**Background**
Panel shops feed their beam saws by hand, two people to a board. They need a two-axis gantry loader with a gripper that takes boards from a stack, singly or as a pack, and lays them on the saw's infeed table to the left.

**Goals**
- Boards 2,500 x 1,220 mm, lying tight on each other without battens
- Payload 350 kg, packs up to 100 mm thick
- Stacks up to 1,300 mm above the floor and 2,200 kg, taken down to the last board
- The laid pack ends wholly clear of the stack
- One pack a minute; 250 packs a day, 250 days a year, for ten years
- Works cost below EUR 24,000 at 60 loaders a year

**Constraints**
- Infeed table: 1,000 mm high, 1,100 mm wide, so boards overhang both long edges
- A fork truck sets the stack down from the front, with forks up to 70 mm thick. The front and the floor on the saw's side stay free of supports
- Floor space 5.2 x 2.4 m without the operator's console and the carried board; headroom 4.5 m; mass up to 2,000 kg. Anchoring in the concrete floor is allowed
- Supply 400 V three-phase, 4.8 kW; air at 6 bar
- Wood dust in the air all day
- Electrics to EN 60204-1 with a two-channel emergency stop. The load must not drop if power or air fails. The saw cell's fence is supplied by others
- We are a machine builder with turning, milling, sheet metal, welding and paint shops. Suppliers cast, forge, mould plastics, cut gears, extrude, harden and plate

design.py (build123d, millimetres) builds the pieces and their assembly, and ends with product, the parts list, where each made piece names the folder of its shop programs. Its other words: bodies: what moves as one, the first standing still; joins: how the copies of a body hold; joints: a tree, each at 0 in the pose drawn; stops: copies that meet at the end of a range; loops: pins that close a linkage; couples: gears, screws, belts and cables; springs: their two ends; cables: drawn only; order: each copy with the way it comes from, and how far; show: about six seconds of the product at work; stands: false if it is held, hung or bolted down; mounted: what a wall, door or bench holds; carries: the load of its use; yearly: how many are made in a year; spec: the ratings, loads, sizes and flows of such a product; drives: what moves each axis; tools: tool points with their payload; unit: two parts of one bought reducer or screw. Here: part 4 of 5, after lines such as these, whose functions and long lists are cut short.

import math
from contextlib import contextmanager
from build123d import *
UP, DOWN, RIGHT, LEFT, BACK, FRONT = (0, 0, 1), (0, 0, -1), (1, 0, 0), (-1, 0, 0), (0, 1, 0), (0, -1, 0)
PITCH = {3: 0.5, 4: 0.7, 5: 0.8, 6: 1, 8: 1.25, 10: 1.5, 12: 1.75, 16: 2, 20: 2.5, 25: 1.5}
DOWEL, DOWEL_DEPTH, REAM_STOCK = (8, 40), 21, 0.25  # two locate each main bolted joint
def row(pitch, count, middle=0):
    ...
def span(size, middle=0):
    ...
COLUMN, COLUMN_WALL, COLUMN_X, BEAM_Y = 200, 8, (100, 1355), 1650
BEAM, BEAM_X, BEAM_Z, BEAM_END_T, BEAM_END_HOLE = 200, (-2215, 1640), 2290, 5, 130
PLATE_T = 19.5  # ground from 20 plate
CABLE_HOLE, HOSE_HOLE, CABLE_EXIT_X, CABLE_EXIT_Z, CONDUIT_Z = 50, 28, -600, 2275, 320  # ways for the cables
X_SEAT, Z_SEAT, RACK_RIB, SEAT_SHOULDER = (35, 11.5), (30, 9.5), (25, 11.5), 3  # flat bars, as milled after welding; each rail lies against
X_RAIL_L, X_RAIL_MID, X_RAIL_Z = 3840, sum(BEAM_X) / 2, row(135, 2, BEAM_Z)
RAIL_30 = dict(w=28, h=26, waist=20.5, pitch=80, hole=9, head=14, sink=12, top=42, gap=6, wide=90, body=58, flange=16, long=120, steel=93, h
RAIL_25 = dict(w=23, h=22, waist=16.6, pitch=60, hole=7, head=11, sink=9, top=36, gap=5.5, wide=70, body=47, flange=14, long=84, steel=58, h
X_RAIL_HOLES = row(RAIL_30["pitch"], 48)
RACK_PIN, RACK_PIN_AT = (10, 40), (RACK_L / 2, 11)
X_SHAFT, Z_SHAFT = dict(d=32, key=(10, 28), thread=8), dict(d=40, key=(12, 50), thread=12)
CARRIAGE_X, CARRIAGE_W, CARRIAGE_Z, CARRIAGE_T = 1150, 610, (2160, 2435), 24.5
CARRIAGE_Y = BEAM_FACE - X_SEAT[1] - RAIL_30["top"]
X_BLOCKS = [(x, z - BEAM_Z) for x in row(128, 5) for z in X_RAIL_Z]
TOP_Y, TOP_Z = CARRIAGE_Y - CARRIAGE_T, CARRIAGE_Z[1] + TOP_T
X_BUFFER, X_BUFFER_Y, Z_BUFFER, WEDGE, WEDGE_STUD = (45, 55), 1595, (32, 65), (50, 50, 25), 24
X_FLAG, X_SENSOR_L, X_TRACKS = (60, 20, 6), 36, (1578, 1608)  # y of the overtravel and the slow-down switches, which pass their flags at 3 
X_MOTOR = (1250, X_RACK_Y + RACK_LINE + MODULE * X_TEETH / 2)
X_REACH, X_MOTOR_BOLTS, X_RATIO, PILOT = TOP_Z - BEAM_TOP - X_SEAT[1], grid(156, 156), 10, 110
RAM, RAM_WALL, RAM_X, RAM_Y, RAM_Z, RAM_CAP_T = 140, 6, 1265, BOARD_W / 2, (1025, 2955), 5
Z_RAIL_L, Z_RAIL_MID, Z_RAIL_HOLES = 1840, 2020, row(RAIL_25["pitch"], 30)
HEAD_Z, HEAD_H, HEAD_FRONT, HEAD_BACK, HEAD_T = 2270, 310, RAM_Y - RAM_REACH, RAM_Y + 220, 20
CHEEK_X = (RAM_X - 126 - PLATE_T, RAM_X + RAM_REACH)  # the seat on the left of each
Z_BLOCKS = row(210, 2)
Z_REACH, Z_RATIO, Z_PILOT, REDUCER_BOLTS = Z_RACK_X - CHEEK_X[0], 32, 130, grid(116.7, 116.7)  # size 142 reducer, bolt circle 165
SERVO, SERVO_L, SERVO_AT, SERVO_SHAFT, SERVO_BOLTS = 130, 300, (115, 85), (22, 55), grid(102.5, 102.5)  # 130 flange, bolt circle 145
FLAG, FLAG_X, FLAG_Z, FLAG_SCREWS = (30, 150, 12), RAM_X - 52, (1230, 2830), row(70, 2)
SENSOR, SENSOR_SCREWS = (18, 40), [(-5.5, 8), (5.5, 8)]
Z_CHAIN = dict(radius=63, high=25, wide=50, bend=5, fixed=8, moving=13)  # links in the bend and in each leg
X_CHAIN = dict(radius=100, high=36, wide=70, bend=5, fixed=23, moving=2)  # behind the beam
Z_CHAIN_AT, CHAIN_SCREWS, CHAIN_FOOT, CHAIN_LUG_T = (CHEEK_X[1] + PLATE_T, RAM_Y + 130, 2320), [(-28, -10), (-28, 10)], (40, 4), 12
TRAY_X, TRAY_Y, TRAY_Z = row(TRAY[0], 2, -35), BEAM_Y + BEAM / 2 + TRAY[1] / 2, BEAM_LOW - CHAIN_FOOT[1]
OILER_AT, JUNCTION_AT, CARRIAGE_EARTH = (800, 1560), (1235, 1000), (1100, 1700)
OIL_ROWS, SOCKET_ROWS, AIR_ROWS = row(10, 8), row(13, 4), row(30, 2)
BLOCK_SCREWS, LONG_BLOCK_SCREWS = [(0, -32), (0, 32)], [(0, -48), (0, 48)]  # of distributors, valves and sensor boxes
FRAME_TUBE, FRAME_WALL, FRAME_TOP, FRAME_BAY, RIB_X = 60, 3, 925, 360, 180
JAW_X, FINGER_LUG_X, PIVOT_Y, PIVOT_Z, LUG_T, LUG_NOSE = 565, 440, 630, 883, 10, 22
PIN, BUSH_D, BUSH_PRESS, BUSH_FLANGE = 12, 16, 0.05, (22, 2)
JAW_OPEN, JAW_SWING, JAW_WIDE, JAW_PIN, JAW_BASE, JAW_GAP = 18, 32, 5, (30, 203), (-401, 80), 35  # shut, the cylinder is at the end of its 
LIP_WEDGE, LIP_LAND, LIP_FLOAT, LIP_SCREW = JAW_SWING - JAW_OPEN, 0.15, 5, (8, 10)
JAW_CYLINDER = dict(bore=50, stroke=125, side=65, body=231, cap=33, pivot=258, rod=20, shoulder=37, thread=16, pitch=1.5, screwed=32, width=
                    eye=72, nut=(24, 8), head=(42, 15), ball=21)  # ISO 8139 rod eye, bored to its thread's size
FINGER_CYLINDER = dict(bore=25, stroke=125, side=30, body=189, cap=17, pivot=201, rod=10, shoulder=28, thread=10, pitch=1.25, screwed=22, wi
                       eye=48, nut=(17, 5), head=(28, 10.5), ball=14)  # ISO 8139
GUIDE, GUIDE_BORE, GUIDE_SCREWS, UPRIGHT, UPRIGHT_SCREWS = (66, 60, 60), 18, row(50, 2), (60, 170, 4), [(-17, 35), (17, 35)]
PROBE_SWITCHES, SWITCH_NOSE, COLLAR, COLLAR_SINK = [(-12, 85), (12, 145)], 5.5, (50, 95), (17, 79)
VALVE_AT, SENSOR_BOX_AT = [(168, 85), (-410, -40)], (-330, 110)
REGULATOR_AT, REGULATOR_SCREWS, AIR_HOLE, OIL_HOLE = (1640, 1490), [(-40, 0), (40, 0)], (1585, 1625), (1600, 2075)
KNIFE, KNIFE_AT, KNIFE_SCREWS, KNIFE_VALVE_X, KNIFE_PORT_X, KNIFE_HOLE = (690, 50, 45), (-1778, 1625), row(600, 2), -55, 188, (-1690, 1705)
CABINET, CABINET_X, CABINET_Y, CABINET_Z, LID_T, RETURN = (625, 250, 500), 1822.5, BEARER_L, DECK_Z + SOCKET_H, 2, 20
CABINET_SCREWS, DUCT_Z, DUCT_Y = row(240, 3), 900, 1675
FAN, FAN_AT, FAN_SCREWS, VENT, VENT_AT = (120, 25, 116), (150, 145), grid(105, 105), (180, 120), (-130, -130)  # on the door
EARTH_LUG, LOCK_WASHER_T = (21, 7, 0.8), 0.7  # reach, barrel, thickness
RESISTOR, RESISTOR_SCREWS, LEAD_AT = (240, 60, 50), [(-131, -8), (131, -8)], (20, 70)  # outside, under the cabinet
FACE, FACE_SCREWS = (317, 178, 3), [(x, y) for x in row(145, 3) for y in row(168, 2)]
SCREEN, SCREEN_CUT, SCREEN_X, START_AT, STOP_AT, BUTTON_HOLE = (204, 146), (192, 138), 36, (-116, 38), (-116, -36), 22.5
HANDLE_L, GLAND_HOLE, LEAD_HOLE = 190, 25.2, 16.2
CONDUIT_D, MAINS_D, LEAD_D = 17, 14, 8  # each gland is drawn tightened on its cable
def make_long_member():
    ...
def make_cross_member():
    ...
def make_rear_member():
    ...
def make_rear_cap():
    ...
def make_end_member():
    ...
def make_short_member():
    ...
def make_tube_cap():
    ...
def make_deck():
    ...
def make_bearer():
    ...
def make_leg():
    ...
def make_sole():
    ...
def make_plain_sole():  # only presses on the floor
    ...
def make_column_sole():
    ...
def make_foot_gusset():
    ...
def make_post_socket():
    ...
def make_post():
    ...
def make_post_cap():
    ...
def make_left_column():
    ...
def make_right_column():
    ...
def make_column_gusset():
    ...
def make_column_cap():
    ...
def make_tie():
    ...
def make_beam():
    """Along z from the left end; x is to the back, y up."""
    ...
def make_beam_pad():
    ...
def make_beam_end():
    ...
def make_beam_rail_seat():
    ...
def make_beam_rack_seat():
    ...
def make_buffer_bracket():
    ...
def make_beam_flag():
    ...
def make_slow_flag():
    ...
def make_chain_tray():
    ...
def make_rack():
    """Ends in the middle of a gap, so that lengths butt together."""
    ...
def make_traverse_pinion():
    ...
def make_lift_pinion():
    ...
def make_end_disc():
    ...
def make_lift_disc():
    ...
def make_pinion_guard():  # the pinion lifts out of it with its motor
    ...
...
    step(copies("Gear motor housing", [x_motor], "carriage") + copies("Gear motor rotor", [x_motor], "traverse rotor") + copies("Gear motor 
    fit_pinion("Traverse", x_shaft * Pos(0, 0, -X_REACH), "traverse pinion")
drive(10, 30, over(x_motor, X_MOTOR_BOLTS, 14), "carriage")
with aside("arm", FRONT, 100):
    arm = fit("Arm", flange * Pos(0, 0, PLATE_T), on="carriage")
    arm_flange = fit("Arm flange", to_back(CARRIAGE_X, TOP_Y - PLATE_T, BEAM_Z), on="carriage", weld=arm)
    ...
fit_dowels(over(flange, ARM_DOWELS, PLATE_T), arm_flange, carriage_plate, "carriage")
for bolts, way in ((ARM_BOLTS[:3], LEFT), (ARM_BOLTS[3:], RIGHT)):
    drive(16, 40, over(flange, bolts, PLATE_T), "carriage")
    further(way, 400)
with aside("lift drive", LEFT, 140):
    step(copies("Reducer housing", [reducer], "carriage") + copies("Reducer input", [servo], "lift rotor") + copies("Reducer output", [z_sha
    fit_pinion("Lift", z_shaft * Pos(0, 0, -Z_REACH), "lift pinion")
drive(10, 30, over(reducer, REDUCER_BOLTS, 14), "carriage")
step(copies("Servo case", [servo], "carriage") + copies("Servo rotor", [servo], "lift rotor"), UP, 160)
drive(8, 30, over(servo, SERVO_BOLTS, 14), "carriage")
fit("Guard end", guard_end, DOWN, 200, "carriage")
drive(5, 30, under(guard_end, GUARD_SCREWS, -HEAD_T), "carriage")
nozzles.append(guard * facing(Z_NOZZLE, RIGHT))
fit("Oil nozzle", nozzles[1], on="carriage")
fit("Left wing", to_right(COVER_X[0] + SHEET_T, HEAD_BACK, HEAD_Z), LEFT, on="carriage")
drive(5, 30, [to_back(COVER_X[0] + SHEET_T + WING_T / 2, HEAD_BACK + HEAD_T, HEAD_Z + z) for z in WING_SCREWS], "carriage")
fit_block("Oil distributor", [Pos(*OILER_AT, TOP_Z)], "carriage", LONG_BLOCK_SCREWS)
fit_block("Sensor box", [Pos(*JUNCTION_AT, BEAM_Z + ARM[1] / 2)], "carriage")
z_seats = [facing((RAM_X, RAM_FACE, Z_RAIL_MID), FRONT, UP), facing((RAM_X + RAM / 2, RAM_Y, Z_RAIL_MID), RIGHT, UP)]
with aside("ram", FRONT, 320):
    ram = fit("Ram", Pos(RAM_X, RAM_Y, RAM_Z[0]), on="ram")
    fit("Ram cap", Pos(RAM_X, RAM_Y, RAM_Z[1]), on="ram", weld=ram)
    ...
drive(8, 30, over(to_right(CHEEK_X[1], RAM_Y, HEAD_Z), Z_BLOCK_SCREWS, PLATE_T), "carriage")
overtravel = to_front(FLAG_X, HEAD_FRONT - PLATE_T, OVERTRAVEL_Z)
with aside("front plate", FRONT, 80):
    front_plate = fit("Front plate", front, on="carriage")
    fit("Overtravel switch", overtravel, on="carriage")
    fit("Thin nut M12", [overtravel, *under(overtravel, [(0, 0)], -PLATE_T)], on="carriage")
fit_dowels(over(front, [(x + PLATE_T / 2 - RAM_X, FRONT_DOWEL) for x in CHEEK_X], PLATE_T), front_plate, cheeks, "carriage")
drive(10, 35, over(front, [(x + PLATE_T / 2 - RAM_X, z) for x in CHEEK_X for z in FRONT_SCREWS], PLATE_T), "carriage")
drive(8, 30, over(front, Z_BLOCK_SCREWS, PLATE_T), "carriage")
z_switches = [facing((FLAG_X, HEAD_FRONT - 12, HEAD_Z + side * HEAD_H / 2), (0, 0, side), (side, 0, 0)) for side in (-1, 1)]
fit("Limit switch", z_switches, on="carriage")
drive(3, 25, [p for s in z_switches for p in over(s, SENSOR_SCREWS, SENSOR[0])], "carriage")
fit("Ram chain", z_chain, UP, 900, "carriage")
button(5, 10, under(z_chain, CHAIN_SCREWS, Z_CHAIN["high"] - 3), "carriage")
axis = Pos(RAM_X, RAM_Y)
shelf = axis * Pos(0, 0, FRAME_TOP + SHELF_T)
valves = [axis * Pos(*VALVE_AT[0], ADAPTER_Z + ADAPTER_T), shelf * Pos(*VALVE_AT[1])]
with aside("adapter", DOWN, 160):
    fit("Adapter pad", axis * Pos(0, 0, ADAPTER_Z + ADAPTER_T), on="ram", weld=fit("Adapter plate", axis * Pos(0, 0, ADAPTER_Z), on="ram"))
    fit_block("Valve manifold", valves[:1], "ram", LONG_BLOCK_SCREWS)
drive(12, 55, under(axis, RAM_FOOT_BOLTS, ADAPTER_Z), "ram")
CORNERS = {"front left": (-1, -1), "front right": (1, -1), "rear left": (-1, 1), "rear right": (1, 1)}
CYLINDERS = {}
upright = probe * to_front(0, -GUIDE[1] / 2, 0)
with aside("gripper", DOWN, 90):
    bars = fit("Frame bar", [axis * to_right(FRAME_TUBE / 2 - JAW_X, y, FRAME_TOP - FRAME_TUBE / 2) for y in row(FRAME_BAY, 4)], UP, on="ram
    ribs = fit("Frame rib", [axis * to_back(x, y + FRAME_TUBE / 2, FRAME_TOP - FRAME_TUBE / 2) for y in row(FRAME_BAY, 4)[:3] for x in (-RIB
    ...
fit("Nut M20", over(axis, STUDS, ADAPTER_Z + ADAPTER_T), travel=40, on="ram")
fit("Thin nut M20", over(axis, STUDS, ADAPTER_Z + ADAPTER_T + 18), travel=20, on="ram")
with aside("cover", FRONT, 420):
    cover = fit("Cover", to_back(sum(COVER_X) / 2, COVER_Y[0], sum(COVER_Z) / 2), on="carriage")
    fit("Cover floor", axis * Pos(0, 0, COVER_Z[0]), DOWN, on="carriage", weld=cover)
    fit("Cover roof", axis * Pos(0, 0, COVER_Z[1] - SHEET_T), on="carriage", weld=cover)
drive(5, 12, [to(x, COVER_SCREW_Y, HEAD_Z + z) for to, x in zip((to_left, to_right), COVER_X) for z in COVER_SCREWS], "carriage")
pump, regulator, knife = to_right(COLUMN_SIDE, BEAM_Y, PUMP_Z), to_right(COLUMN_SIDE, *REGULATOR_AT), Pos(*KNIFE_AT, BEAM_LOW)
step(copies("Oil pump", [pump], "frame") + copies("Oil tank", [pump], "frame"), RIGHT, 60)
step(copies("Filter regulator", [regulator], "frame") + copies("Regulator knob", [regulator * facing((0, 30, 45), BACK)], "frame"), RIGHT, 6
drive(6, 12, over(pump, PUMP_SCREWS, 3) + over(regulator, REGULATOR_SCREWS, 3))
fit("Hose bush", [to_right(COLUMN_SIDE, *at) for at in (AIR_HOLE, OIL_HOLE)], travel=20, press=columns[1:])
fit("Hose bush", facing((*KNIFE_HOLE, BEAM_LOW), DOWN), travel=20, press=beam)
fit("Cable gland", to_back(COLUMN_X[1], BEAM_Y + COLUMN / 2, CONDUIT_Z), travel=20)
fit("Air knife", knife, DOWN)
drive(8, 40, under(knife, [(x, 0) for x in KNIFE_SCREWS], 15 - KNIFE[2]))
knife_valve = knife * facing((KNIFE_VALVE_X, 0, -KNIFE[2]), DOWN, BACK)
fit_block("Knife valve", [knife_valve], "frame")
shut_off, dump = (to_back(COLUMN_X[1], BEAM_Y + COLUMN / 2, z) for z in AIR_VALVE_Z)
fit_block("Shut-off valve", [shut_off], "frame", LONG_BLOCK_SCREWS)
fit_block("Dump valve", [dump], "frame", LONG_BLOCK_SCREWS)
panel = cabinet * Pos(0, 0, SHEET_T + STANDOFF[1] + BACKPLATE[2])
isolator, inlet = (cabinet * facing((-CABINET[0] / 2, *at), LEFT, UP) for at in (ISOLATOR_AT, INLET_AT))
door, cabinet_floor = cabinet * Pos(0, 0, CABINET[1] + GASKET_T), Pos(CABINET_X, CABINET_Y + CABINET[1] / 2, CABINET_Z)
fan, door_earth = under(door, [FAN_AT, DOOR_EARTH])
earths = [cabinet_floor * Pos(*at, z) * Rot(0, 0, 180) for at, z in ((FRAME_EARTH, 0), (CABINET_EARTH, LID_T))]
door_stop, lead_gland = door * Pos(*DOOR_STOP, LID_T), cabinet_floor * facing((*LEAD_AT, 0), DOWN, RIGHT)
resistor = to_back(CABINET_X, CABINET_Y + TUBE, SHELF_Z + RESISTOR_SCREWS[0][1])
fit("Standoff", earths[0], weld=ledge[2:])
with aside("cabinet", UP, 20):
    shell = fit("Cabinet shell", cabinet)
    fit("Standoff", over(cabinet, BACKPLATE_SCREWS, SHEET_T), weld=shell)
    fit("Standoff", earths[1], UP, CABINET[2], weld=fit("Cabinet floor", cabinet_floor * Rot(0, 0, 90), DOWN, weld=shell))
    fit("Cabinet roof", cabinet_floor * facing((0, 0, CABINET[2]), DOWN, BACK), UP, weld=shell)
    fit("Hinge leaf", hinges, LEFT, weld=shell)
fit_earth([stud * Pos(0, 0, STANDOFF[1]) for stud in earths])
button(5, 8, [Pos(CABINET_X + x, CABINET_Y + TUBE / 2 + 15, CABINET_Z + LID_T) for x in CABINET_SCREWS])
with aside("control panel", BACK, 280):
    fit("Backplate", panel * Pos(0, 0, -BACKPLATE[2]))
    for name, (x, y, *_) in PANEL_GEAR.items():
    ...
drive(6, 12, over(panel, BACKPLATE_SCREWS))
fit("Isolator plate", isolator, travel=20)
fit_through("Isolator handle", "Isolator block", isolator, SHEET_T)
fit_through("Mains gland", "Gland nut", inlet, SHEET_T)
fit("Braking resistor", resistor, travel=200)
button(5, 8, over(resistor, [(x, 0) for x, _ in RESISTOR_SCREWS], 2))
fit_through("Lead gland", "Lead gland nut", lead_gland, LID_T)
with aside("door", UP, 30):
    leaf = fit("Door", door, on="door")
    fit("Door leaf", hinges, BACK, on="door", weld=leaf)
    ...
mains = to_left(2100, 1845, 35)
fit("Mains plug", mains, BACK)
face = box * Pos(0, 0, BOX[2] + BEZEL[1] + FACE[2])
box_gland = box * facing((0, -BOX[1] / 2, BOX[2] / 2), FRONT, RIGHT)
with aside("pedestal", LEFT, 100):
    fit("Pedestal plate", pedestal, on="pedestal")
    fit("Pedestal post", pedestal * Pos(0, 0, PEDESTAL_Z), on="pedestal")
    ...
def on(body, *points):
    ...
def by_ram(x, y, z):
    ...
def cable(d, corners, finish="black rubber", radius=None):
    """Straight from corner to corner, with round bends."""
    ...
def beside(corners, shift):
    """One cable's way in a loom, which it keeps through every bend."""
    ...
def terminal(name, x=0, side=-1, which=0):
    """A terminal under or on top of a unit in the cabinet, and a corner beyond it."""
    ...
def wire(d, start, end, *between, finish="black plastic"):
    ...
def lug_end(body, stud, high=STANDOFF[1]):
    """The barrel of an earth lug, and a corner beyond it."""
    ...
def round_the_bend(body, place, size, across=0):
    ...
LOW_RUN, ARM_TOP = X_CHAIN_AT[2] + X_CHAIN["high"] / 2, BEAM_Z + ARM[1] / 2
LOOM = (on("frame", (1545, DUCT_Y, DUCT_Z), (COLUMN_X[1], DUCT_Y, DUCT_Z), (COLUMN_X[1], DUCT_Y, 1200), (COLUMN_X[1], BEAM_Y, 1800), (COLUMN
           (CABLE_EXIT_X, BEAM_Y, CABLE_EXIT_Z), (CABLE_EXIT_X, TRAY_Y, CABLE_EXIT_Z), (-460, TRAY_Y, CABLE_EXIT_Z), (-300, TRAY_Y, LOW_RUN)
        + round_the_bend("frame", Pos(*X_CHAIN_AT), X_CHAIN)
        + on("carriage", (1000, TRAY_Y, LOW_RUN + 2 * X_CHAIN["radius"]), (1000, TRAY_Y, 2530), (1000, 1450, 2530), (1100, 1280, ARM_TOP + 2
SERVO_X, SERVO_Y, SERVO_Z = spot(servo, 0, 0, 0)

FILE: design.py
for d, shift, x, z in ((12, (0, 0, 7), -15, 270), (8, (0, 12, 6), 15, 236)):  # servo: power with brake, encoder
    plug = (SERVO_X + SERVO / 2 + 20, SERVO_Y + 45, SERVO_Z + z)
    start = terminal("Servo drive", x)[0]
    cable(d, [start] + on("frame", (start[1].X, DUCT_Y + shift[1], DUCT_Z + shift[2])) + beside(LOOM, shift)[1:]
          + on("carriage", (plug[0], RAM_Y + 60 + z, ARM_TOP + 26), (plug[0], RAM_Y + 10 + z, plug[2]), plug), radius=65)
for d, shift, x, z in ((10, (0, -12, 6), -12, 240), (7, (0, -12, -6), 12, 200)):  # gear motor: power with brake, encoder
    start = terminal("Inverter", x)[0]
    cable(d, [start] + on("frame", (start[1].X, DUCT_Y + shift[1], DUCT_Z + shift[2])) + beside(LOOM, shift)[1:-4]
          + on("carriage", (1000 + x, TRAY_Y, TOP_Z + z), (X_MOTOR[0] + 92, TRAY_Y, TOP_Z + z), spot(x_motor, 92, 45, z)), radius=65)


def down_the_ram(across):
    """Past the head, through the ram's chain and down its back."""
    y, fixed = Z_CHAIN_AT[1] + across, Z_CHAIN_AT[0] + Z_CHAIN["high"] / 2
    return (on("carriage", (fixed + 28, y + 190, ARM_TOP + 26), (fixed + 28, y + 150, 2185 + across), (fixed + 23, y, 2185 + across), (fixed, y, 2270))
            + round_the_bend("carriage", z_chain, Z_CHAIN, across) + on("ram", (chain_end[0], y, 1500)))


junction, sensor_box = Pos(*JUNCTION_AT, ARM_TOP), shelf * Pos(*SENSOR_BOX_AT)
cable(9, terminal("Terminal row", 0, 1) + on("frame", (1800, 1740, 930), (1650, 1687, 894)) + beside(LOOM, (0, 12, -6))[1:] + on("carriage", spot(junction, -90, 0, 14), spot(junction, -15, 0, 14)), radius=65)
cable(9, on("carriage", spot(junction, 15, 0, 14), spot(junction, 120, 0, 14)) + down_the_ram(8)
      + on("ram", (chain_end[0], Z_CHAIN_AT[1] + 8, 1070), by_ram(-180, 120, 1030), spot(sensor_box, 70, 0, 14), spot(sensor_box, 15, 0, 14)), radius=65)
air_in, air_out = spot(regulator, 42, 14, 45), spot(regulator, -42, 14, 45)
cable(10, on("frame", air_out, (air_out[0], 1545, air_out[2]), (air_out[0], AIR_HOLE[0], AIR_HOLE[1] - 4), (COLUMN_X[1], AIR_HOLE[0], AIR_HOLE[1] - 4)) + beside(LOOM, (0, 0, -6))[3:]
      + on("carriage", (1130, 930, ARM_TOP + 50)) + down_the_ram(-8)
      + on("ram", (chain_end[0], Z_CHAIN_AT[1] - 8, 1040), by_ram(75, 155, 1040), by_ram(75, 155, 1110), spot(valves[0], -16, 8, 125), spot(valves[0], -16, 8, 70)), radius=65)
cable(10, on("frame", (1230, 1900, 5), (1230, 1900, 150), (1230, 1790, 300), spot(shut_off, 125, 0, 40), spot(shut_off, 40, 0, 40)))  # shop air
cable(10, on("frame", *[spot(shut_off, *p) for p in ((-40, 0, 40), (-78, 0, 40), (-78, 80, 40), (90, 80, 40))], spot(dump, 90, 0, 40), spot(dump, 40, 0, 40)), radius=35)
cable(10, on("frame", spot(dump, -40, 0, 40), (air_in[0], 1790, air_in[2]), air_in))
cable(4, on("frame", spot(pump, -70, 32, 42), spot(pump, -70, 95, 42), (COLUMN_SIDE + 40, *OIL_HOLE), (COLUMN_X[1] + 30, *OIL_HOLE), (COLUMN_X[1], BEAM_Y - 19, 2140)) + beside(LOOM, (0, -19, 0))[4:-3]
      + on("carriage", (OILER_AT[0] + 80, OILER_AT[1], TOP_Z + 12), (OILER_AT[0] + 10, OILER_AT[1], TOP_Z + 12)), "clear", 65)
cable(5, on("frame", spot(pump, -30, 84, 55), (COLUMN_SIDE + 55, OIL_HOLE[0] + 5, OIL_HOLE[1]), (COLUMN_X[1] + 45, OIL_HOLE[0] + 5, OIL_HOLE[1]), (COLUMN_X[1] + 45, DUCT_Y, DUCT_Z + 19),
            (1600, DUCT_Y, DUCT_Z + 19), (1980, 1740, 940)) + terminal("PLC", -20)[::-1])
outlets = [[(OILER_AT[0] + x, OILER_AT[1] + y, TOP_Z + z) for z in (34, 70)] for x in span(10) for y in OIL_ROWS]
for k, (x, z) in enumerate(X_BLOCKS):  # oil to every block and to both pinions
    side, down, y = math.copysign(1, z), 820 - 5 * k, CARRIAGE_Y + 8 + 5 * (k // 2)
    end = (CARRIAGE_X + x + (RAIL_30["long"] + RAIL_30["steel"]) / 4, y, BEAM_Z + z - side * (RAIL_30["body"] / 2 - 1))
    cable(4, on("carriage", *outlets[k], (down, 1632, TOP_Z + 60), (down, 1632, 2415), (down, CARRIAGE_Y + 8, 2415), (down, CARRIAGE_Y + 8, BEAM_Z + 45), (down, y, BEAM_Z + 6 * side),
                (*end[:2], BEAM_Z + 6 * side), end), "clear")
ALONG_THE_ARM = [(1040, 1300, ARM_TOP + 20), (1040, RAM_Y + 340, ARM_TOP + 20)]
for outlet, (seat_place, z) in zip(outlets[len(X_BLOCKS):], [(s, z) for s in z_seats for z in Z_BLOCKS]):
    end = spot(seat_place, HEAD_Z + z - math.copysign(RAIL_25["long"] / 2, z) - Z_RAIL_MID, 0, Z_SEAT[1] + RAIL_25["top"] - 7)
    x, y = CHEEK_X[1] - 7, HEAD_FRONT + 7
    cable(4, on("carriage", *outlet, *ALONG_THE_ARM, (x, RAM_Y + 280, 2431), (x, y, 2431), (x, y, HEAD_Z + z / 8), (*end[:2], HEAD_Z + z / 8), end), "clear")
cable(4, on("carriage", *outlets[-2], *ALONG_THE_ARM, spot(nozzles[1], 0, 0, 230), spot(nozzles[1], 0, 0, 16)), "clear")
cable(4, on("carriage", *outlets[-1], (1130, 1825, TOP_Z + 50), (X_MOTOR[0], 1825, TOP_Z + 50), (X_MOTOR[0], 1825, 2432), (X_MOTOR[0] + 40, 1799, 2432), (X_MOTOR[0] + 30, 1799, 2417), spot(nozzles[0], 0, 0, 12)), "clear")
cable(4, on("carriage", spot(overtravel, 0, 0, 8), spot(overtravel, 0, 0, 20), spot(overtravel, -130, 0, 20), by_ram(-182, 0, 2431), by_ram(-130, 60, 2431), by_ram(-130, 270, 2431),
            spot(junction, -7.5, SOCKET_ROWS[1], 90), spot(junction, -7.5, SOCKET_ROWS[1], 32)))
for k, (switch, socket) in enumerate(zip(x_switches, [(x, y) for x in span(15) for y in SOCKET_ROWS[2:]])):
    x, out = 955 + 6 * k, spot(switch, 0, 9, 90)
    cable(4, on("carriage", spot(switch, 0, 9, 18), out, (x, out[1], 2426), (x, 1633, 2426), (x, 1633, 2480), (1000, 1430, 2480), spot(junction, *socket, 80), spot(junction, *socket, 32)))
for switch, side in zip(z_switches, (-1, 1)):
    x, z = 3 * side - 105, HEAD_Z + side * (HEAD_H / 2 + 4)
    cable(4, on("carriage", (FLAG_X - 9, RAM_Y - 105, z), by_ram(x, -105, z), by_ram(x, -90, 2320), by_ram(x, 200, 2320), by_ram(x, 200, 2460),
                spot(junction, 7.5 * side, SOCKET_ROWS[0], 95), spot(junction, 7.5 * side, SOCKET_ROWS[0], 32)))

# On the gripper frame: wrapped hoses and switch leads to each side, then a hose to every port
cable(22, on("ram", spot(valves[0], 35, -20, 14), by_ram(280, 40, 992), by_ram(460, 0, 950), (RAM_X + JAW_X - 20, RAM_Y, 946)), radius=300)
cable(22, on("ram", spot(valves[1], -35, 20, 14), by_ram(-490, 0, 947), (RAM_X - JAW_X + 20, RAM_Y, 946)))
cable(22, on("ram", spot(valves[1], 35, 0, 14), by_ram(-320, -40, 950), by_ram(-230, -20, 1002), by_ram(-145, 0, 1000), by_ram(-140, 132, 998), by_ram(60, 132, 998), spot(valves[0], -35, 44, 12)))
cable(10, on("ram", spot(valves[0], 14, -55, 12), by_ram(175, -124, 993), by_ram(-230, -124, 993), by_ram(-320, -80, 945), spot(valves[1], 35, -40, 12)))
cable(5, on("ram", *[spot(sensor_box, -7.5, SOCKET_ROWS[3], z) for z in (32, 110)], spot(valves[1], 16, 29, 110), spot(valves[1], 16, 29, 82)))

cable(5, on("ram", *[spot(sensor_box, 7.5, SOCKET_ROWS[3], z) for z in (32, 75)], by_ram(-180, 210, 992), by_ram(120, 210, 992), spot(valves[0], 16, 90, 70), spot(valves[0], 16, 40, 70)))
cable(6, on("ram", *[spot(sensor_box, -7.5, SOCKET_ROWS[2], z) for z in (32, 70)], by_ram(-465, 80, 960), spot(valves[1], -35, 20, 14)))  # the reed switches' leads, out of the wrap
for (kind, corner), barrel in CYLINDERS.items():
    size, (sx, sy) = JAW_CYLINDER if kind == "Jaw" else FINGER_CYLINDER, CORNERS[corner]
    high, body, tee = size["side"] / 2 + size["port"], f"{corner} {kind.lower()} barrel", axis * Pos(sx * JAW_X, 0, FRAME_TOP + LUG_T)
    for k, z in enumerate(ports(size)):
        start = [spot(barrel, 0, high, z - 22), spot(barrel, 0, high, z - 55)] + [spot(barrel, 16, high, ports(size)[1] + a) for a in (30, -30) if not k]
        if kind == "Jaw":
            end = [spot(tee, (20 * k - 10) * sy, sy * y, h) for y, h in ((100, 66), (15, 66), (15, 34))]
        else:
            end = [spot(tee, -sx * x, sy * y, h) for x, y, h in ((105, 150, 30), (90, 30 - 10 * k, 11), (20, 30 - 10 * k, 11))]
        cable(8 if kind == "Jaw" else 6, on(body, *start) + on("ram", *end))
    if kind == "Jaw":
        for (own, other), out in ((ports(size), 36), (ports(size)[::-1], 42)):  # each check valve is piloted from the other port's hose
            cable(4, on(body, *[spot(barrel, -x, high, z) for x, z in ((18, own), (out, own), (out, other - 16), (6, other - 16))]))
        cable(3, on(body, *[spot(barrel, *p) for p in ((0, 33, 181), (0, 35, 120), (-18, 37, 70), (-18, 37, 10))]) + on("ram", spot(tee, 14, sy * 150, 30), spot(tee, 14, sy * 40, 11)))
for x, z in PROBE_SWITCHES:
    cable(3, on("ram", *[spot(upright, *p) for p in ((x, z, 22), (x, z, 38), (-45, z - 10, 38), (-45, 30 + x, -100))], *[spot(sensor_box, x / 2, SOCKET_ROWS[0], h) for h in (60, 32)]))

# Air knife
knife_out, knife_port = spot(knife_valve, 0, 62, 12), spot(knife, KNIFE_PORT_X, -KNIFE[1] / 2 - 22, -25)
cable(20, on("frame", spot(knife_valve, 0, -62, 12), (-1960, 1625, 2120), (-1900, 1520, 2085), (-1700, 1540, 2085), (*KNIFE_HOLE, 2100), (*KNIFE_HOLE, 2330), (-1500, 1705, 2330)))
for d, y, end in ((8, 1708, on("frame", (COLUMN_X[1] + 30, AIR_HOLE[0], AIR_HOLE[1] + 5.5), (COLUMN_SIDE + 62, AIR_HOLE[0], AIR_HOLE[1] + 5.5), spot(regulator, -70, -14, 55), spot(regulator, -26.5, -14, 55))), (5, 1700, on("frame", (1370, 1675, 884), (1700, 1700, 884), (1930, 1740, 940)) + terminal("PLC", 40)[::-1])):
    cable(d, on("frame", (-1500, y, 2330), (1200, y, 2330), (COLUMN_X[1] - 17, BEAM_Y + y - 1704, 2330), (COLUMN_X[1] - 17, BEAM_Y + y - 1704, 1900)) + end)
cable(10, on("frame", knife_out, (knife_out[0] + 30, knife_out[1], knife_out[2] - 5), (-1680, 1560, 2080), (-1585, 1530, 2050), (knife_port[0], 1535, knife_port[2]), knife_port))

# The pedestal's conduit, the mains, and the wires in the cabinet
cable(CONDUIT_D, on("frame", spot(box_gland, 0, 0, -22), spot(box_gland, 0, 0, 70), (-943, -1190, 330), (-823, -1180, 140), (-868, -1005, 40), (-860, -650, 9), (700, 1150, 9), (700, 2250, 9),
             (COLUMN_X[1], 2250, 9), (COLUMN_X[1], 1950, CONDUIT_Z), (COLUMN_X[1], 1690, CONDUIT_Z)), radius=400)
cable(9, on("frame", (COLUMN_X[1], 1690, CONDUIT_Z), (COLUMN_X[1], 1630, CONDUIT_Z), (COLUMN_X[1], 1665, 886), (1650, 1665, 886), (1780, 1660, 850)) + terminal("Terminal row", 0)[::-1])
for at, deep in ((START_AT, FACE[2] + 44), (STOP_AT, FACE[2] + 44), ((SCREEN_X, 20), 32)):
    cable(5, on("frame", spot(face, *at, -deep), spot(face, *at, -68), spot(face, 0, -40, -68), spot(box_gland, 0, 0, -22)))
MAINS = on("frame", spot(mains, 0, 0, 0), (2235, 1845, 35), (2235, 1845, 300), (2220, 1735, 720), spot(inlet, 0, 0, 85), spot(inlet, 0, 0, -54))
cable(MAINS_D, MAINS + on("frame", spot(isolator, 0, -25, -54)), radius=44)
wire(10, on("frame", spot(isolator, 0, 0, -61.5), spot(isolator, 0, 0, -115)), terminal("Main breaker"), (-200, -225, 130))
wire(8, terminal("Main breaker", 0, 1), terminal("Contactor", 0, -1, 0))
wire(8, terminal("Contactor", 0, 1, 0), terminal("Contactor", 0, 1, 1))
wire(8, terminal("Contactor", -8, -1, 1), terminal("Servo drive", -35), (160, -75, 45))
wire(8, terminal("Contactor", 10, -1, 1), terminal("Inverter breaker", 0, 1), (42, -85, 80), (-144, -85, 80))
wire(6, terminal("Inverter breaker"), terminal("Inverter", -28)[:1], (-144, -208, 110), (47, -70, 110), (47, 10, 100))
wire(4, terminal("Main breaker", 18), terminal("Control breaker"))
wire(4, terminal("Control breaker", 0, 1), terminal("Power supply", -60), (-250, -80, 30), (-250, 40, 20))
wire(4, terminal("Power supply", -30)[:1], terminal("Fuse terminals"), (-180, 45, 15), (-180, 45, 130), (-100, -200, 130), finish="blue plastic")
for x, end in zip(row(6, 4), (terminal("PLC", 50), terminal("Safety relay", -9), terminal("Terminal row", -55, 1), terminal("Terminal row", 30, 1))):
    wire(4, terminal("Fuse terminals", x, 1), end, finish="blue plastic")
LEAD_END = on("frame", spot(lead_gland, 0, 0, -40))
cable(LEAD_D, on("frame", *[spot(resistor, -LEAD_AT[0], -15, z) for z in (RESISTOR[2], 95)]) + LEAD_END)
wire(5, LEAD_END, terminal("Servo drive", -25), (170, -60, 150))
wire(3, LEAD_END, terminal("Terminal row", -20), finish="blue plastic")  # the resistor's thermostat
for x in (-4, 4):
    wire(3, terminal("Safety relay", x), terminal("Contactor", -17, -1, x > 0), finish="blue plastic")
wire(3, terminal("Safety relay", 8), terminal("Brake relay"), (0, -85, 65), finish="blue plastic")
for x, name in ((-5, "Inverter"), (5, "Servo drive")):
    wire(4, terminal("Safety relay", x, 1), terminal(name, 20), (0, 30 + x, 125), (110, -20 + x, 125), finish="yellow plastic")  # safe torque off, two channels
    wire(4, terminal("Brake relay", x), terminal(name, 4), (95 + x, -80, 100), finish="blue plastic")  # the brake's lead, out and back
wire(5, terminal("PLC", 70), terminal("Terminal row", -70, 1), finish="blue plastic")
wire(3, terminal("Safety relay"), terminal("Terminal row", -40, 1), finish="blue plastic")
for x, name in ((55, "Inverter"), (70, "Servo drive")):
    wire(4, terminal("PLC", 65, 1), terminal(name, 28), (-90, 50, 135), (60, -50, 135), finish="grey plastic")
    wire(4, terminal("Terminal row", x, 1), terminal(name, 33), (115, -95, 50), finish="blue plastic")  # slow-down and overtravel switches
cable(5, on("frame", spot(dump, -15, 0, 72), spot(dump, -60, 0, 72), (COLUMN_SIDE + 12, 1765, 1580), (COLUMN_SIDE + 22, AIR_HOLE[0] + 7.5, AIR_HOLE[1] + 1), (COLUMN_X[1] + 60, AIR_HOLE[0] + 7.5, AIR_HOLE[1] + 1),
            (COLUMN_X[1] + 60, DUCT_Y - 10, DUCT_Z + 16), (1600, DUCT_Y - 10, DUCT_Z + 16), (1850, 1730, 940)) + terminal("Terminal row", -25, 1)[::-1])
wire(4, on("frame", spot(isolator, 18, 0, -61.5), spot(isolator, 18, 0, -100)), terminal("Terminal row", -72), (-160, -225, 150), finish="green plastic")
for stud, x in zip(earths, (-60, -48)):
    wire(4, lug_end("frame", stud), terminal("Terminal row", x), finish="green plastic")
cable(4, terminal("Terminal row", 36) + on("frame", (1650, DUCT_Y + 19, DUCT_Z)) + beside(LOOM, (0, 19, 0))[1:-3] + lug_end("carriage", carriage_earth, 0)[::-1], "green plastic", 65)
OVER_THE_HINGE = on("door", spot(door, 265, -90, -45)) + on("frame", spot(panel, 265, -215, 190), spot(panel, 120, -215, 60))
cable(4, lug_end("door", door_earth) + OVER_THE_HINGE + terminal("Terminal row", 50)[::-1], "green plastic")
cable(5, on("door", *[spot(door_stop, 0, 0, -z) for z in (LID_T + 44, 70)], spot(door, -60, -90, -60)) + beside(OVER_THE_HINGE, (12, 0, 0)) + terminal("Terminal row", 15)[::-1], "yellow plastic")
for x in (-4, 4):
    cable(2, on("door", spot(fan, x, FAN[0] / 2, 12), spot(fan, x, FAN[0], 12)) + beside(OVER_THE_HINGE, (1.5 * x, 0, 0)) + terminal("Terminal row", 66 + x)[::-1], "blue plastic")

PAINTED = """Long member, Cross member, Short member, Tube cap, Deck, Bearer, Leg, Sole, Foot gusset, Post socket, Post, Post cap, Left column, Right column, Column gusset,
Column cap, Tie, Beam, Beam pad, Beam end, Beam rail seat, Beam rack seat, Buffer bracket, Beam flag, Chain tray, Carriage plate, Top plate, Striker, Tow plate,
Arm flange, Arm, Head plate, Left cheek, Right cheek, Front plate, Stop lug, Left wing, Right wing, Ram, Ram cap, Ram foot, Ram rail seat, Ram rack seat, Buffer block,
Overtravel dog, Pinion guard, Guard floor, Lift guard, Guard front, Guard end, Distributor pad, Chain lug, Adapter pad, Adapter plate, Frame plate, Frame bar, Frame rib, Frame side, Frame cap, Side plate, Pivot lug, Cylinder ear, Finger ear, Jaw cheek,
Jaw web, Jaw bridge, Finger, Shelf, Cabinet bearer, Duct, Standoff, Pedestal plate, Box bracket, Rear member, Rear cap, End member, Column sole, Slow flag, Spring seat, Plain sole"""
POWDERED = "Cover, Cover floor, Cover roof, Cabinet shell, Cabinet floor, Cabinet roof, Door, Box shell, Box end"


def made(names, material, finish):
    return {name.strip(): {"folder": name.strip().lower().replace(" ", "_"), "material": material, "finish": finish} for name in names.split(",")}


def bought(name, material, finish, grams, *threads):
    return {"bought": name, "material": material, "finish": finish, "grams": grams, **({"threads": list(threads)} if threads else {})}


def thread(male, d, start, way, length, pitch=None):
    return {"male": male, "d": d, "pitch": pitch or PITCH[d], "from": list(start), "to": [s + w * length for s, w in zip(start, way)]}


def guide_pieces(name, kind, size, length, rail_grams, block_grams):
    unit = f"profile rail and carriage {kind}, {length} long"
    return {f"{name} rail": bought(unit, "bearing steel", "ground steel", rail_grams),
            f"{name} rail cap": bought(f"screw cap {size['head']} for a guide's counterbore", "acetal", "#2f7a6a plastic", 0.4),
            f"{name} block": bought(unit, "bearing steel", "ground steel", block_grams, *[thread(False, size["thread"], (x, y, size["top"]), DOWN, size["flange"]) for x, y in size["holes"]])}


def cylinder_pieces(kind, size, unit, fitting, port_pitch, grams):
    return {f"{kind} cylinder": bought(unit, "aluminium", "anodised aluminium", grams[0], *[thread(False, size["port"], (0, size["side"] / 2, z), FRONT, 7, port_pitch) for z in ports(size)]),
            f"{kind} piston rod": bought(unit, "chromed steel C45", "chrome", grams[1], thread(True, size["thread"], (0, 0, size["pivot"] + size["shoulder"]), UP, size["screwed"], size["pitch"])),
            f"{kind} rod eye": bought(f"rod eye ISO 8139, M{size['thread']} x {size['pitch']}, bore {size['thread']}, {size['ball']} wide, with lock nut", "steel", "blackened steel", grams[2],
                                      thread(False, size["thread"], (0, 0, -size["eye"]), UP, size["screwed"] + 3, size["pitch"])),
            f"{kind} flow control": bought(fitting, "brass", "nickel", grams[3], thread(True, size["port"], ORIGIN, DOWN, 6, port_pitch))}


def shoulder_piece(d, length, grams):
    m, screwed, *_ = SHOULDER[d]
    return bought(f"shoulder screw {d} x {length}, M{m}, ISO 7379, 12.9", "alloy steel 12.9", "blackened steel", grams, thread(True, m, ORIGIN, DOWN, screwed))


ORIGIN = (0, 0, 0)
NECK, ON_NECK = thread(True, 22, ORIGIN, DOWN, 14, 1), thread(False, 22, ORIGIN, UP, 15, 1)
CHAIN_THREADS = [thread(False, 5, (x, y, 0), DOWN, CHAIN_FOOT[1]) for x, y in CHAIN_SCREWS]
LEAD_GLAND = "nylon gland M16 with lock nut, for leads of 4.5 to 10"
GEAR_MOTOR = "induction gear motor 80, 0.75 kW, 1400 rpm, 400 V, helical gearbox 10:1, with 8 N m brake and encoder"
SERVO_MOTOR = "AC servo motor 130, 3.8 kW, 15 N m, 2500 rpm, 400 V, with 20 N m brake and absolute encoder"
REDUCER = "right-angle planetary reducer 142, 32:1, 650 N m"
ISOLATOR = "main isolator switch 400 V 32 A, 3-pole with neutral and earth terminals, red padlock handle, for a 22 mm hole"
STOP = "emergency stop mushroom 40 with yellow legend disc, 22 mm hole, 2 NC"
START = "raised start button, 22 mm hole, 1 NO"
TOUCH_PANEL = "7 inch touch panel 24 V 7 W, with its clamps"
GLAND, LOCK, HINGE = "conduit gland M25 with lock nut, nylon", "cam lock 19, cam 35, quarter turn with detent", "weld-on lift-off corner hinge 60, steel"
OIL_PUMP, AIR_UNIT = "automatic oil pump 24 V 20 W, 1.5 l tank", "air filter regulator G3/8 with gauge and backflow, 0.5 to 8.5 bar"
PIECES = {
    **made(PAINTED, "mild steel S235", "#d6d7db paint"),
    **made(POWDERED, "steel DC01", "#dfe0e3 paint"),
    **made("Jaw plate, Ram flag, Probe upright, Probe collar, End disc, Lift disc, Foot angle", "mild steel S235", "zinc steel"),
    **made("Rack", "steel C45", "blackened steel"),
    **made("Traverse pinion, Lift pinion", "alloy steel 42CrMo4", "blackened steel"),
    **made("Pivot bush", "phosphor bronze", "bronze"),
    **made("Probe rod", "stainless steel 303", "stainless steel"),
    **made("Probe tip", "acetal (POM)", "#c4be78 plastic"),
    **made("Probe guide", "aluminium 6061-T6", "aluminium"),
    **made("Face plate", "aluminium 5052-H32", "anodised aluminium"),
    **made("Pedestal post", "aluminium 6063-T6", "anodised aluminium"),
    **made("Backplate", "galvanised steel DX51D", "zinc steel"),
    **made("Finger pad", "rubber NBR", "black rubber"),
    **made("Box bezel", "foam", "black rubber"),
    **made("Lip spring", "spring steel", "blackened steel"),
    **{name: {"bought": f"{standard} M{d}x{length}", "finish": "blackened steel" if standard == "ISO4762" else "zinc steel"} for name, (standard, d, length) in SCREWS.items()},
    **{name: {"bought": size} for name, size in {"Washer M8": "ISO7089 M8", "Washer M12": "ISO7089 M12", "Washer M16": "ISO7089 M16", "Thin nut M10": "ISO4035 M10", "Lock nut M10": "ISO7040 M10", "Nut M20": "ISO4032 M20",
                                                 "Thin nut M20": "ISO4035 M20", "Switch nut": "ISO4035 M8x1", "Stud": "ROD M20x90", "Rack pin": "ISO2338 10x40", "Clinch nut": "CLINCH M3",
                                                 "Lock nut M4": "ISO10511 M4", "Lock nut M5": "ISO7040 M5", "Thin nut M12": "ISO4035 M12x1",
                                                 "Lock nut M12": "ISO7040 M12", "Nut M6": "ISO4032 M6", "Dowel": "ISO2338 8x40"}.items()},
    **guide_pieces("Beam", "30, long flanged, 47.3 kN", RAIL_30, X_RAIL_L, 17160, 1440),
    **guide_pieces("Ram", "25, flanged, 26.5 kN", RAIL_25, Z_RAIL_L, 5910, 590),
    **cylinder_pieces("Jaw", JAW_CYLINDER, "air cylinder 50 x 125 with rear pivot eye, ISO 15552, 1178 N at 6 bar",
                      "push-in elbow G1/4 with pilot check valve, bleed button and one-way flow control", 1.337, (1420, 680, 240, 60)),
    **cylinder_pieces("Finger", FINGER_CYLINDER, "round air cylinder 25 x 125, magnetic piston, 295 N at 6 bar", "push-in elbow G1/8 with one-way flow control", 0.907, (230, 150, 80, 19)),
    "Jaw pivot screw": shoulder_piece(PIN, FRAME_TUBE + LUG_T, 85),
    "Cylinder pivot screw": shoulder_piece(PIN, JAW_GAP + 2 * LUG_T, 71),
    "Finger pivot screw": shoulder_piece(PIN, 15, 36),
    "Small pivot screw": shoulder_piece(8, 16, 14),
    "Jaw eye screw": shoulder_piece(JAW_CYLINDER["thread"], JAW_GAP + 2 * LUG_T, 138),
    "Finger eye screw": shoulder_piece(FINGER_CYLINDER["thread"], 16, 24),
    "Lip screw": shoulder_piece(*LIP_SCREW, 11),
    "Eye spacer": bought("spacer 16.2 x 22 x 6.5", "steel", "zinc steel", 9),
    "Beam chain bracket": bought("end bracket for a cable chain 28 x 60", "steel", "zinc steel", 170, *CHAIN_THREADS),
    "Ram chain bracket": bought("end bracket for a cable chain 18 x 40", "steel", "zinc steel", 120, *CHAIN_THREADS),
    "Oil nozzle": bought("oil nozzle M6 with felt wick and push-in elbow", "brass", "brass", 12, thread(True, 6, ORIGIN, DOWN, 8)),
    "Shut-off valve": bought("3/2 hand shut-off valve G3/8 for air, venting, for a padlock", "aluminium", "#b9b9ae paint", 350),
    "Dump valve": bought("3/2 soft-start and dump valve G3/8, 24 V 3 W, venting when off", "aluminium", "#b9b9ae paint", 520),
    "Brake relay": bought("relay with four force-guided contacts 6 A, coil 24 V", "PA6 V0", "yellow plastic", 110),
    "Inverter breaker": bought("circuit breaker 3-pole C6", "PA6 V0", "white plastic", 360),
    "Fuse terminals": bought("four fuse terminals with fuses 5 x 20, 2 A", "PA6 V0", "black plastic", 70),
    "Mains gland": bought("nylon cable gland M25 with strain relief, for cords of 9 to 17", "PA6", "black plastic", 18, thread(True, 25, ORIGIN, DOWN, 10, 1.5)),
    "Lead gland": bought(LEAD_GLAND, "PA6", "black plastic", 8, thread(True, 16, ORIGIN, DOWN, 10, 1.5)),
    "Lead gland nut": bought(LEAD_GLAND, "PA6", "black plastic", 2, thread(False, 16, ORIGIN, UP, 5, 1.5)),
    "Door seal": bought("self-adhesive hollow seal for gaps of 3 to 4, EPDM sponge, 40 N a metre", "foam", "black rubber", 30),
    "Start legend": bought(START, "PC", "black plastic", 2),
    "Gear motor housing": bought(GEAR_MOTOR, "aluminium", "#4a5273 paint", 16500),
    "Gear motor rotor": bought(GEAR_MOTOR, "steel", "steel", 4000),
    "Gear motor shaft": bought(GEAR_MOTOR, "steel", "steel", 3500, thread(False, X_SHAFT["thread"], (0, 0, 0.5 - X_REACH), UP, 24.5)),
    "Servo case": bought(SERVO_MOTOR, "aluminium", "black paint", 12000),
    "Servo rotor": bought(SERVO_MOTOR, "steel", "steel", 5000),
    "Reducer housing": bought(REDUCER, "steel", "dark grey paint", 14000, *[thread(False, 8, (SERVO_AT[0], a, SERVO_AT[1] + b), LEFT, 20) for a, b in SERVO_BOLTS]),
    "Reducer input": bought(REDUCER, "steel", "steel", 750),
    "Reducer output": bought(REDUCER, "steel", "steel", 3800, thread(False, Z_SHAFT["thread"], (0, 0, 0.5 - Z_REACH), UP, 24.5)),
    "Traverse key": bought("key steel 10 x 8, 28 long, DIN 6885 B", "steel C45", "steel", 18),
    "Lift key": bought("key steel 12 x 8, 50 long, DIN 6885 B", "steel C45", "steel", 31),
    "Beam buffer": bought("polyurethane buffer 45 x 55, stud M8", "polyurethane rubber", "#a9bf55 plastic", 110, thread(True, 8, ORIGIN, DOWN, 12)),
    "Ram buffer": bought("polyurethane buffer 32 x 65, stud M8", "polyurethane rubber", "#bdb765 plastic", 70, thread(True, 8, ORIGIN, DOWN, 12)),
    "Beam chain": bought("cable chain 28 x 60, radius 100", "PA6-GF30", "black plastic", 1700),
    "Ram chain": bought("cable chain 18 x 40, radius 63", "PA6-GF30", "black plastic", 550),
    "Probe bush": bought("wrapped composite bush 16 x 18 x 20", "steel and PTFE", "bronze", 8),
    "Slot nut": bought("slide-in T-slot nut M6, slot 8", "steel", "zinc steel", 5, thread(False, 6, (0, 0, -0.8), DOWN, 6.7)),
    "Reed switch": bought("reed switch 24 V for a cylinder's slot", "PBT", "black plastic", 2),
    "Limit switch": bought("inductive proximity switch 18 x 18, range 8 mm, 24 V PNP", "PBT", "#d8481c plastic", 45),
    "Traverse switch": bought("inductive proximity switch 18 x 18, range 5 mm, 24 V PNP, NC", "PBT", "#d8481c plastic", 40),
    "Overtravel switch": bought("inductive proximity switch M12 x 1, range 8 mm, 24 V PNP, NC", "brass", "nickel", 30, thread(True, 12, (0, 0, 8), DOWN, PLATE_T + 36, 1)),
    "Probe switch": bought("inductive proximity switch M8 x 1, range 4 mm, 24 V PNP", "brass", "nickel", 14, thread(True, 8, ORIGIN, DOWN, UPRIGHT[2] + SWITCH_NOSE, 1)),
    "Sensor box": bought("sensor and valve junction box, eight keyed M8 sockets, 24 V", "PBT", "black plastic", 120),
    "Valve manifold": bought("manifold with two 5/3 solenoid valves 24 V 3 W, two coils, exhaust centre, with a switched 1 bar stage and a pressure switch", "aluminium", "#35363a paint", 1100),
    "Air distributor": bought("air distributor block", "aluminium", "anodised aluminium", 190),
    "Oil distributor": bought("oil distributor with sixteen metering units", "brass", "brass", 420),
    "Knife valve": bought("2/2 solenoid valve G1/4, 24 V 3 W", "aluminium", "aluminium", 240),
    "Air knife": bought("air knife 690", "aluminium", "anodised aluminium", 2600, *[thread(False, 5, (KNIFE_VALVE_X + y, 0, -KNIFE[2]), UP, 12) for _, y in BLOCK_SCREWS]),
    "Oil pump": bought(OIL_PUMP, "ABS", "black plastic", 1900),
    "Oil tank": bought(OIL_PUMP, "PC", "#a8602c plastic", 300),
    "Filter regulator": bought(AIR_UNIT, "aluminium", "#b9b9ae paint", 480),
    "Regulator knob": bought(AIR_UNIT, "acetal", "black plastic", 40),
    "Servo drive": bought("servo drive 400 V, 12 A, 30 A peak, with safe torque off", "aluminium", "dark grey plastic", 2700),
    "Inverter": bought("vector inverter 400 V, 2.5 A, with brake output and safe torque off", "ABS V0", "grey plastic", 1100),
    "Braking resistor": bought("braking resistor 50 ohm 400 W, IP65, in a slotted guard, with thermostat", "aluminium", "aluminium", 1200),
    "Power supply": bought("power supply 24 V 6.5 A, on a wall plate", "aluminium", "aluminium", 480),
    "PLC": bought("PLC 24 V, 24 inputs, 16 outputs", "ABS V0", "light grey plastic", 600),
    "Safety relay": bought("two-channel safety relay 24 V, four safety contacts", "PA6 V0", "yellow plastic", 190),
    "Contactor": bought("contactor 3-pole 18 A, coil 24 V", "PA6 V0", "grey plastic", 480),
    "Main breaker": bought("circuit breaker 3-pole C20", "PA6 V0", "white plastic", 360),
    "Control breaker": bought("circuit breaker 1-pole C4", "PA6 V0", "white plastic", 120),
    "Terminal row": bought("row of rail terminals 4 mm2 with earth terminals", "PA6 V0", "grey plastic", 280),
    "DIN rail": bought("top-hat rail EN 60715 35 x 7.5, 360 long", "steel", "zinc steel", 120),
    "Fan": bought("cabinet fan 120, 24 V 4 W", "PBT", "black plastic", 160),
    "Filter mat": bought("dust filter mat G3", "foam", "white plastic", 12),
    "Earth lug": bought("crimp ring terminal M6, 4 mm2", "copper", "nickel", 3),
    "Lock washer": bought("serrated lock washer M6, DIN 6798 A", "spring steel", "zinc steel", 0.3),
    "Spacer": bought("spacer 3.2 x 6 x 2", "brass", "nickel", 0.3),
    "Isolator plate": bought(ISOLATOR, "PC", "#e0a020 plastic", 30),
    "Isolator handle": bought(ISOLATOR, "PC", "#c8281e plastic", 30, NECK),
    "Isolator block": bought(ISOLATOR, "PA6 V0", "black plastic", 170, ON_NECK),
    "Stop legend": bought(STOP, "PC", "#e0b020 plastic", 3),
    "Stop button": bought(STOP, "PC", "#d8222a plastic", 35, NECK),
    "Stop contacts": bought(STOP, "PA6 V0", "black plastic", 40, ON_NECK),
    "Start button": bought(START, "PC", "#12805c plastic", 20, NECK),
    "Start contacts": bought(START, "PA6 V0", "black plastic", 30, ON_NECK),
    "Touch screen": bought(TOUCH_PANEL, "ABS", "#22243a plastic", 560),
    "Screen clamp": bought(TOUCH_PANEL, "PA6", "black plastic", 2),
    "Cable gland": bought(GLAND, "PA6", "black plastic", 16, thread(True, 25, ORIGIN, DOWN, 10, 1.5)),
    "Gland nut": bought(GLAND, "PA6", "black plastic", 3, thread(False, 25, ORIGIN, UP, 6, 1.5)),
    "Grommet": bought("open grommet for a 50 hole in 8 plate", "rubber EPDM", "black rubber", 8),
    "Hose bush": bought(f"push-in rubber bush for a {HOSE_HOLE} hole", "rubber EPDM", "black rubber", 4),
    "Mains plug": bought("mains plug 400 V 32 A, three phases, neutral and earth", "PA6", "red plastic", 240),
    "Handle": bought("bow handle 190, M5", "aluminium", "black paint", 130, *[thread(False, 5, (x, 0, 0), UP, 12) for x in span(HANDLE_L)]),
    "Hinge leaf": bought(HINGE, "mild steel S235", "#dfe0e3 paint", 95),
    "Door leaf": bought(HINGE, "mild steel S235", "#dfe0e3 paint", 65),
    "Lock body": bought(LOCK, "zinc", "chrome", 22, thread(True, 19, ORIGIN, DOWN, 6.4, 1)),
    "Lock ring": bought(LOCK, "steel", "zinc steel", 5, thread(False, 19, ORIGIN, UP, 4, 1)),
    "Lock plug": bought(LOCK, "zinc", "chrome", 14),
    "Lock tongue": bought(LOCK, "steel", "zinc steel", 11),
}


def placed(name, piece):
    return [place * piece for place in PLACES[name]]


if __name__ == "__main__":
    assembly = Compound(children=[
        *placed("Sole", make_sole()),  # Sole
        *placed("Plain sole", make_plain_sole()),  # Plain sole
        *placed("Leg", make_leg()),  # Leg
        *placed("Long member", make_long_member()),  # Long member
        *placed("Cross member", make_cross_member()),  # Cross member
        *placed("Rear member", make_rear_member()),  # Rear member
        *placed("Rear cap", make_rear_cap()),  # Rear cap
        *placed("End member", make_end_member()),  # End member
        *placed("Column sole", make_column_sole()),  # Column sole
        *placed("Short member", make_short_member()),  # Short member
        *placed("Tube cap", make_tube_cap()),  # Tube cap
        *placed("Foot gusset", make_foot_gusset()),  # Foot gusset
        *placed("Deck", make_deck()),  # Deck
        *placed("Bearer", make_bearer()),  # Bearer
        *placed("Left column", make_left_column()),  # Left column
        *placed("Right column", make_right_column()),  # Right column
        *placed("Column gusset", make_column_gusset()),  # Column gusset
        *placed("Column cap", make_column_cap()),  # Column cap
        *placed("Tie", make_tie()),  # Tie
        *placed("Post socket", make_post_socket()),  # Post socket
        *placed("Post", make_post()),  # Post
        *placed("Post cap", make_post_cap()),  # Post cap
        *placed("Cabinet bearer", make_cabinet_bearer()),  # Cabinet bearer
        *placed("Duct", make_duct()),  # Duct
        *placed("Standoff", make_standoff()),  # Standoff
        *placed("Beam", make_beam()),  # Beam
        *placed("Beam end", make_beam_end()),  # Beam end
        *placed("Beam pad", make_beam_pad()),  # Beam pad

        *placed("Beam rail seat", make_beam_rail_seat()),  # Beam rail seat
        *placed("Beam rack seat", make_beam_rack_seat()),  # Beam rack seat
        *placed("Buffer bracket", make_buffer_bracket()),  # Buffer bracket
        *placed("Beam flag", make_beam_flag()),  # Beam flag
        *placed("Slow flag", make_slow_flag()),  # Slow flag
        *placed("Chain tray", make_chain_tray()),  # Chain tray
        *placed("Grommet", make_grommet()),  # Grommet
        *placed("Washer M16", ring(17, 30, 3)),  # Washer M16
        *placed("Beam rail", rail(RAIL_30, X_RAIL_L, X_RAIL_HOLES)),  # Beam rail
        *placed("Beam rail cap", rail_cap(RAIL_30)),  # Beam rail cap
        *placed("Rack", make_rack()),  # Rack
        *placed("Rack pin", dowel(*RACK_PIN)),  # Rack pin
        *placed("Dowel", dowel(*DOWEL)),  # Dowel
        *placed("Beam buffer", buffer(*X_BUFFER)),  # Beam buffer
        *placed("Beam chain", cable_chain(X_CHAIN, 0)),  # Beam chain
        *placed("Beam chain bracket", chain_bracket(X_CHAIN)),  # Beam chain bracket
        *placed("Lock nut M5", nut(5, 8, 6.2)),  # Lock nut M5
        *placed("Beam block", guide_block(RAIL_30)),  # Beam block
        *placed("Carriage plate", make_carriage_plate()),  # Carriage plate
        *placed("Top plate", make_top_plate()),  # Top plate
        *placed("Striker", make_striker()),  # Striker
        *placed("Pinion guard", make_pinion_guard()),  # Pinion guard
        *placed("Guard floor", make_guard_floor()),  # Guard floor
        *placed("Traverse switch", proximity_switch(SENSOR[0], X_SENSOR_L)),  # Traverse switch
        *placed("Tow plate", make_tow_plate()),  # Tow plate
        *placed("Lock washer", ring(6.4, 11, LOCK_WASHER_T)),  # Lock washer
        *placed("Earth lug", make_earth_lug()),  # Earth lug
        *placed("Gear motor housing", make_gear_motor_housing()),  # Gear motor housing
        *placed("Gear motor rotor", make_gear_motor_rotor()),  # Gear motor rotor
        *placed("Gear motor shaft", make_gear_motor_shaft()),  # Gear motor shaft
        *placed("Traverse key", key(X_SHAFT)),  # Traverse key
        *placed("Traverse pinion", make_traverse_pinion()),  # Traverse pinion
        *placed("End disc", make_end_disc()),  # End disc
        *placed("Arm", make_arm()),  # Arm
        *placed("Arm flange", make_arm_flange()),  # Arm flange
        *placed("Head plate", make_head_plate()),  # Head plate
        *placed("Left cheek", make_left_cheek()),  # Left cheek
        *placed("Right cheek", make_right_cheek()),  # Right cheek
        *placed("Right wing", make_right_wing()),  # Right wing
        *placed("Lift guard", make_lift_guard()),  # Lift guard
        *placed("Guard end", make_guard_end()),  # Guard end
        *placed("Guard front", make_guard_front()),  # Guard front
        *placed("Stop lug", make_stop_lug()),  # Stop lug
        *placed("Reducer housing", make_reducer_housing()),  # Reducer housing
        *placed("Reducer input", make_reducer_input()),  # Reducer input
        *placed("Reducer output", make_reducer_output()),  # Reducer output
        *placed("Lift key", key(Z_SHAFT)),  # Lift key
        *placed("Lift pinion", make_lift_pinion()),  # Lift pinion
        *placed("Lift disc", make_lift_disc()),  # Lift disc
        *placed("Servo case", make_servo_case()),  # Servo case
        *placed("Servo rotor", make_servo_rotor()),  # Servo rotor
        *placed("Left wing", make_left_wing()),  # Left wing
        *placed("Oil distributor", distributor(20, 8, 12, OIL_ROWS, LONG_BLOCK_SCREWS)),  # Oil distributor
        *placed("Oil nozzle", make_oil_nozzle()),  # Oil nozzle
        *placed("Sensor box", distributor(30, 12, 10, SOCKET_ROWS)),  # Sensor box
        *placed("Ram", make_ram()),  # Ram
        *placed("Ram cap", make_ram_cap()),  # Ram cap
        *placed("Ram foot", make_ram_foot()),  # Ram foot
        *placed("Ram rail seat", make_ram_rail_seat()),  # Ram rail seat
        *placed("Ram rack seat", make_ram_rack_seat()),  # Ram rack seat
        *placed("Buffer block", make_buffer_block()),  # Buffer block
        *placed("Overtravel dog", make_overtravel_dog()),  # Overtravel dog
        *placed("Chain lug", make_chain_lug()),  # Chain lug
        *placed("Ram rail", rail(RAIL_25, Z_RAIL_L, Z_RAIL_HOLES)),  # Ram rail
        *placed("Ram rail cap", rail_cap(RAIL_25)),  # Ram rail cap
        *placed("Ram buffer", buffer(*Z_BUFFER)),  # Ram buffer
        *placed("Ram flag", make_ram_flag()),  # Ram flag
        *placed("Ram block", guide_block(RAIL_25)),  # Ram block
        *placed("Front plate", make_front_plate()),  # Front plate
        *placed("Overtravel switch", make_overtravel_switch()),  # Overtravel switch
        *placed("Thin nut M12", nut(12, 18, 6)),  # Thin nut M12
        *placed("Limit switch", proximity_switch(*SENSOR)),  # Limit switch
        *placed("Ram chain", cable_chain(Z_CHAIN, Z_CHAIN["high"] - 3)),  # Ram chain
        *placed("Ram chain bracket", chain_bracket(Z_CHAIN)),  # Ram chain bracket
        *placed("Adapter plate", make_adapter_plate()),  # Adapter plate
        *placed("Adapter pad", make_adapter_pad()),  # Adapter pad
        *placed("Valve manifold", make_valve_manifold()),  # Valve manifold
        *placed("Frame bar", make_frame_bar()),  # Frame bar
        *placed("Frame rib", make_frame_rib()),  # Frame rib
        *placed("Frame side", make_frame_side()),  # Frame side
        *placed("Frame cap", make_frame_cap()),  # Frame cap
        *placed("Side plate", make_side_plate()),  # Side plate
        *placed("Pivot lug", make_pivot_lug()),  # Pivot lug
        *placed("Cylinder ear", make_cylinder_ear()),  # Cylinder ear
        *placed("Finger ear", make_finger_ear()),  # Finger ear
        *placed("Frame plate", make_frame_plate()),  # Frame plate
        *placed("Shelf", make_shelf()),  # Shelf
        *placed("Distributor pad", make_distributor_pad()),  # Distributor pad
        *placed("Finger", make_finger()),  # Finger
        *placed("Pivot bush", make_pivot_bush()),  # Pivot bush
        *placed("Finger pad", make_finger_pad()),  # Finger pad
        *placed("Washer M12", ring(13, 24, 2.5)),  # Washer M12
        *placed("Finger pivot screw", shoulder_screw(PIN, 15)),  # Finger pivot screw
        *placed("Thin nut M10", nut(10, 16, 5)),  # Thin nut M10
        *placed("Finger cylinder", make_finger_cylinder()),  # Finger cylinder
        *placed("Finger piston rod", piston_rod(FINGER_CYLINDER)),  # Finger piston rod
        *placed("Finger rod eye", rod_eye(FINGER_CYLINDER)),  # Finger rod eye
        *placed("Finger flow control", flow_control(FINGER_CYLINDER["port"])),  # Finger flow control
        *placed("Small pivot screw", shoulder_screw(8, 16)),  # Small pivot screw
        *placed("Finger eye screw", shoulder_screw(FINGER_CYLINDER["thread"], 16)),  # Finger eye screw
        *placed("Jaw web", make_jaw_web()),  # Jaw web
        *placed("Jaw cheek", make_jaw_cheek()),  # Jaw cheek
        *placed("Jaw bridge", make_jaw_bridge()),  # Jaw bridge
        *placed("Jaw plate", make_jaw_plate()),  # Jaw plate
        *placed("Spring seat", make_spring_seat()),  # Spring seat
        *placed("Lip spring", make_lip_spring()),  # Lip spring
        *placed("Lip screw", shoulder_screw(*LIP_SCREW)),  # Lip screw
        *placed("Nut M6", nut(6, 10, 5.2)),  # Nut M6
        *placed("Eye spacer", ring(16.2, 22, 6.5)),  # Eye spacer
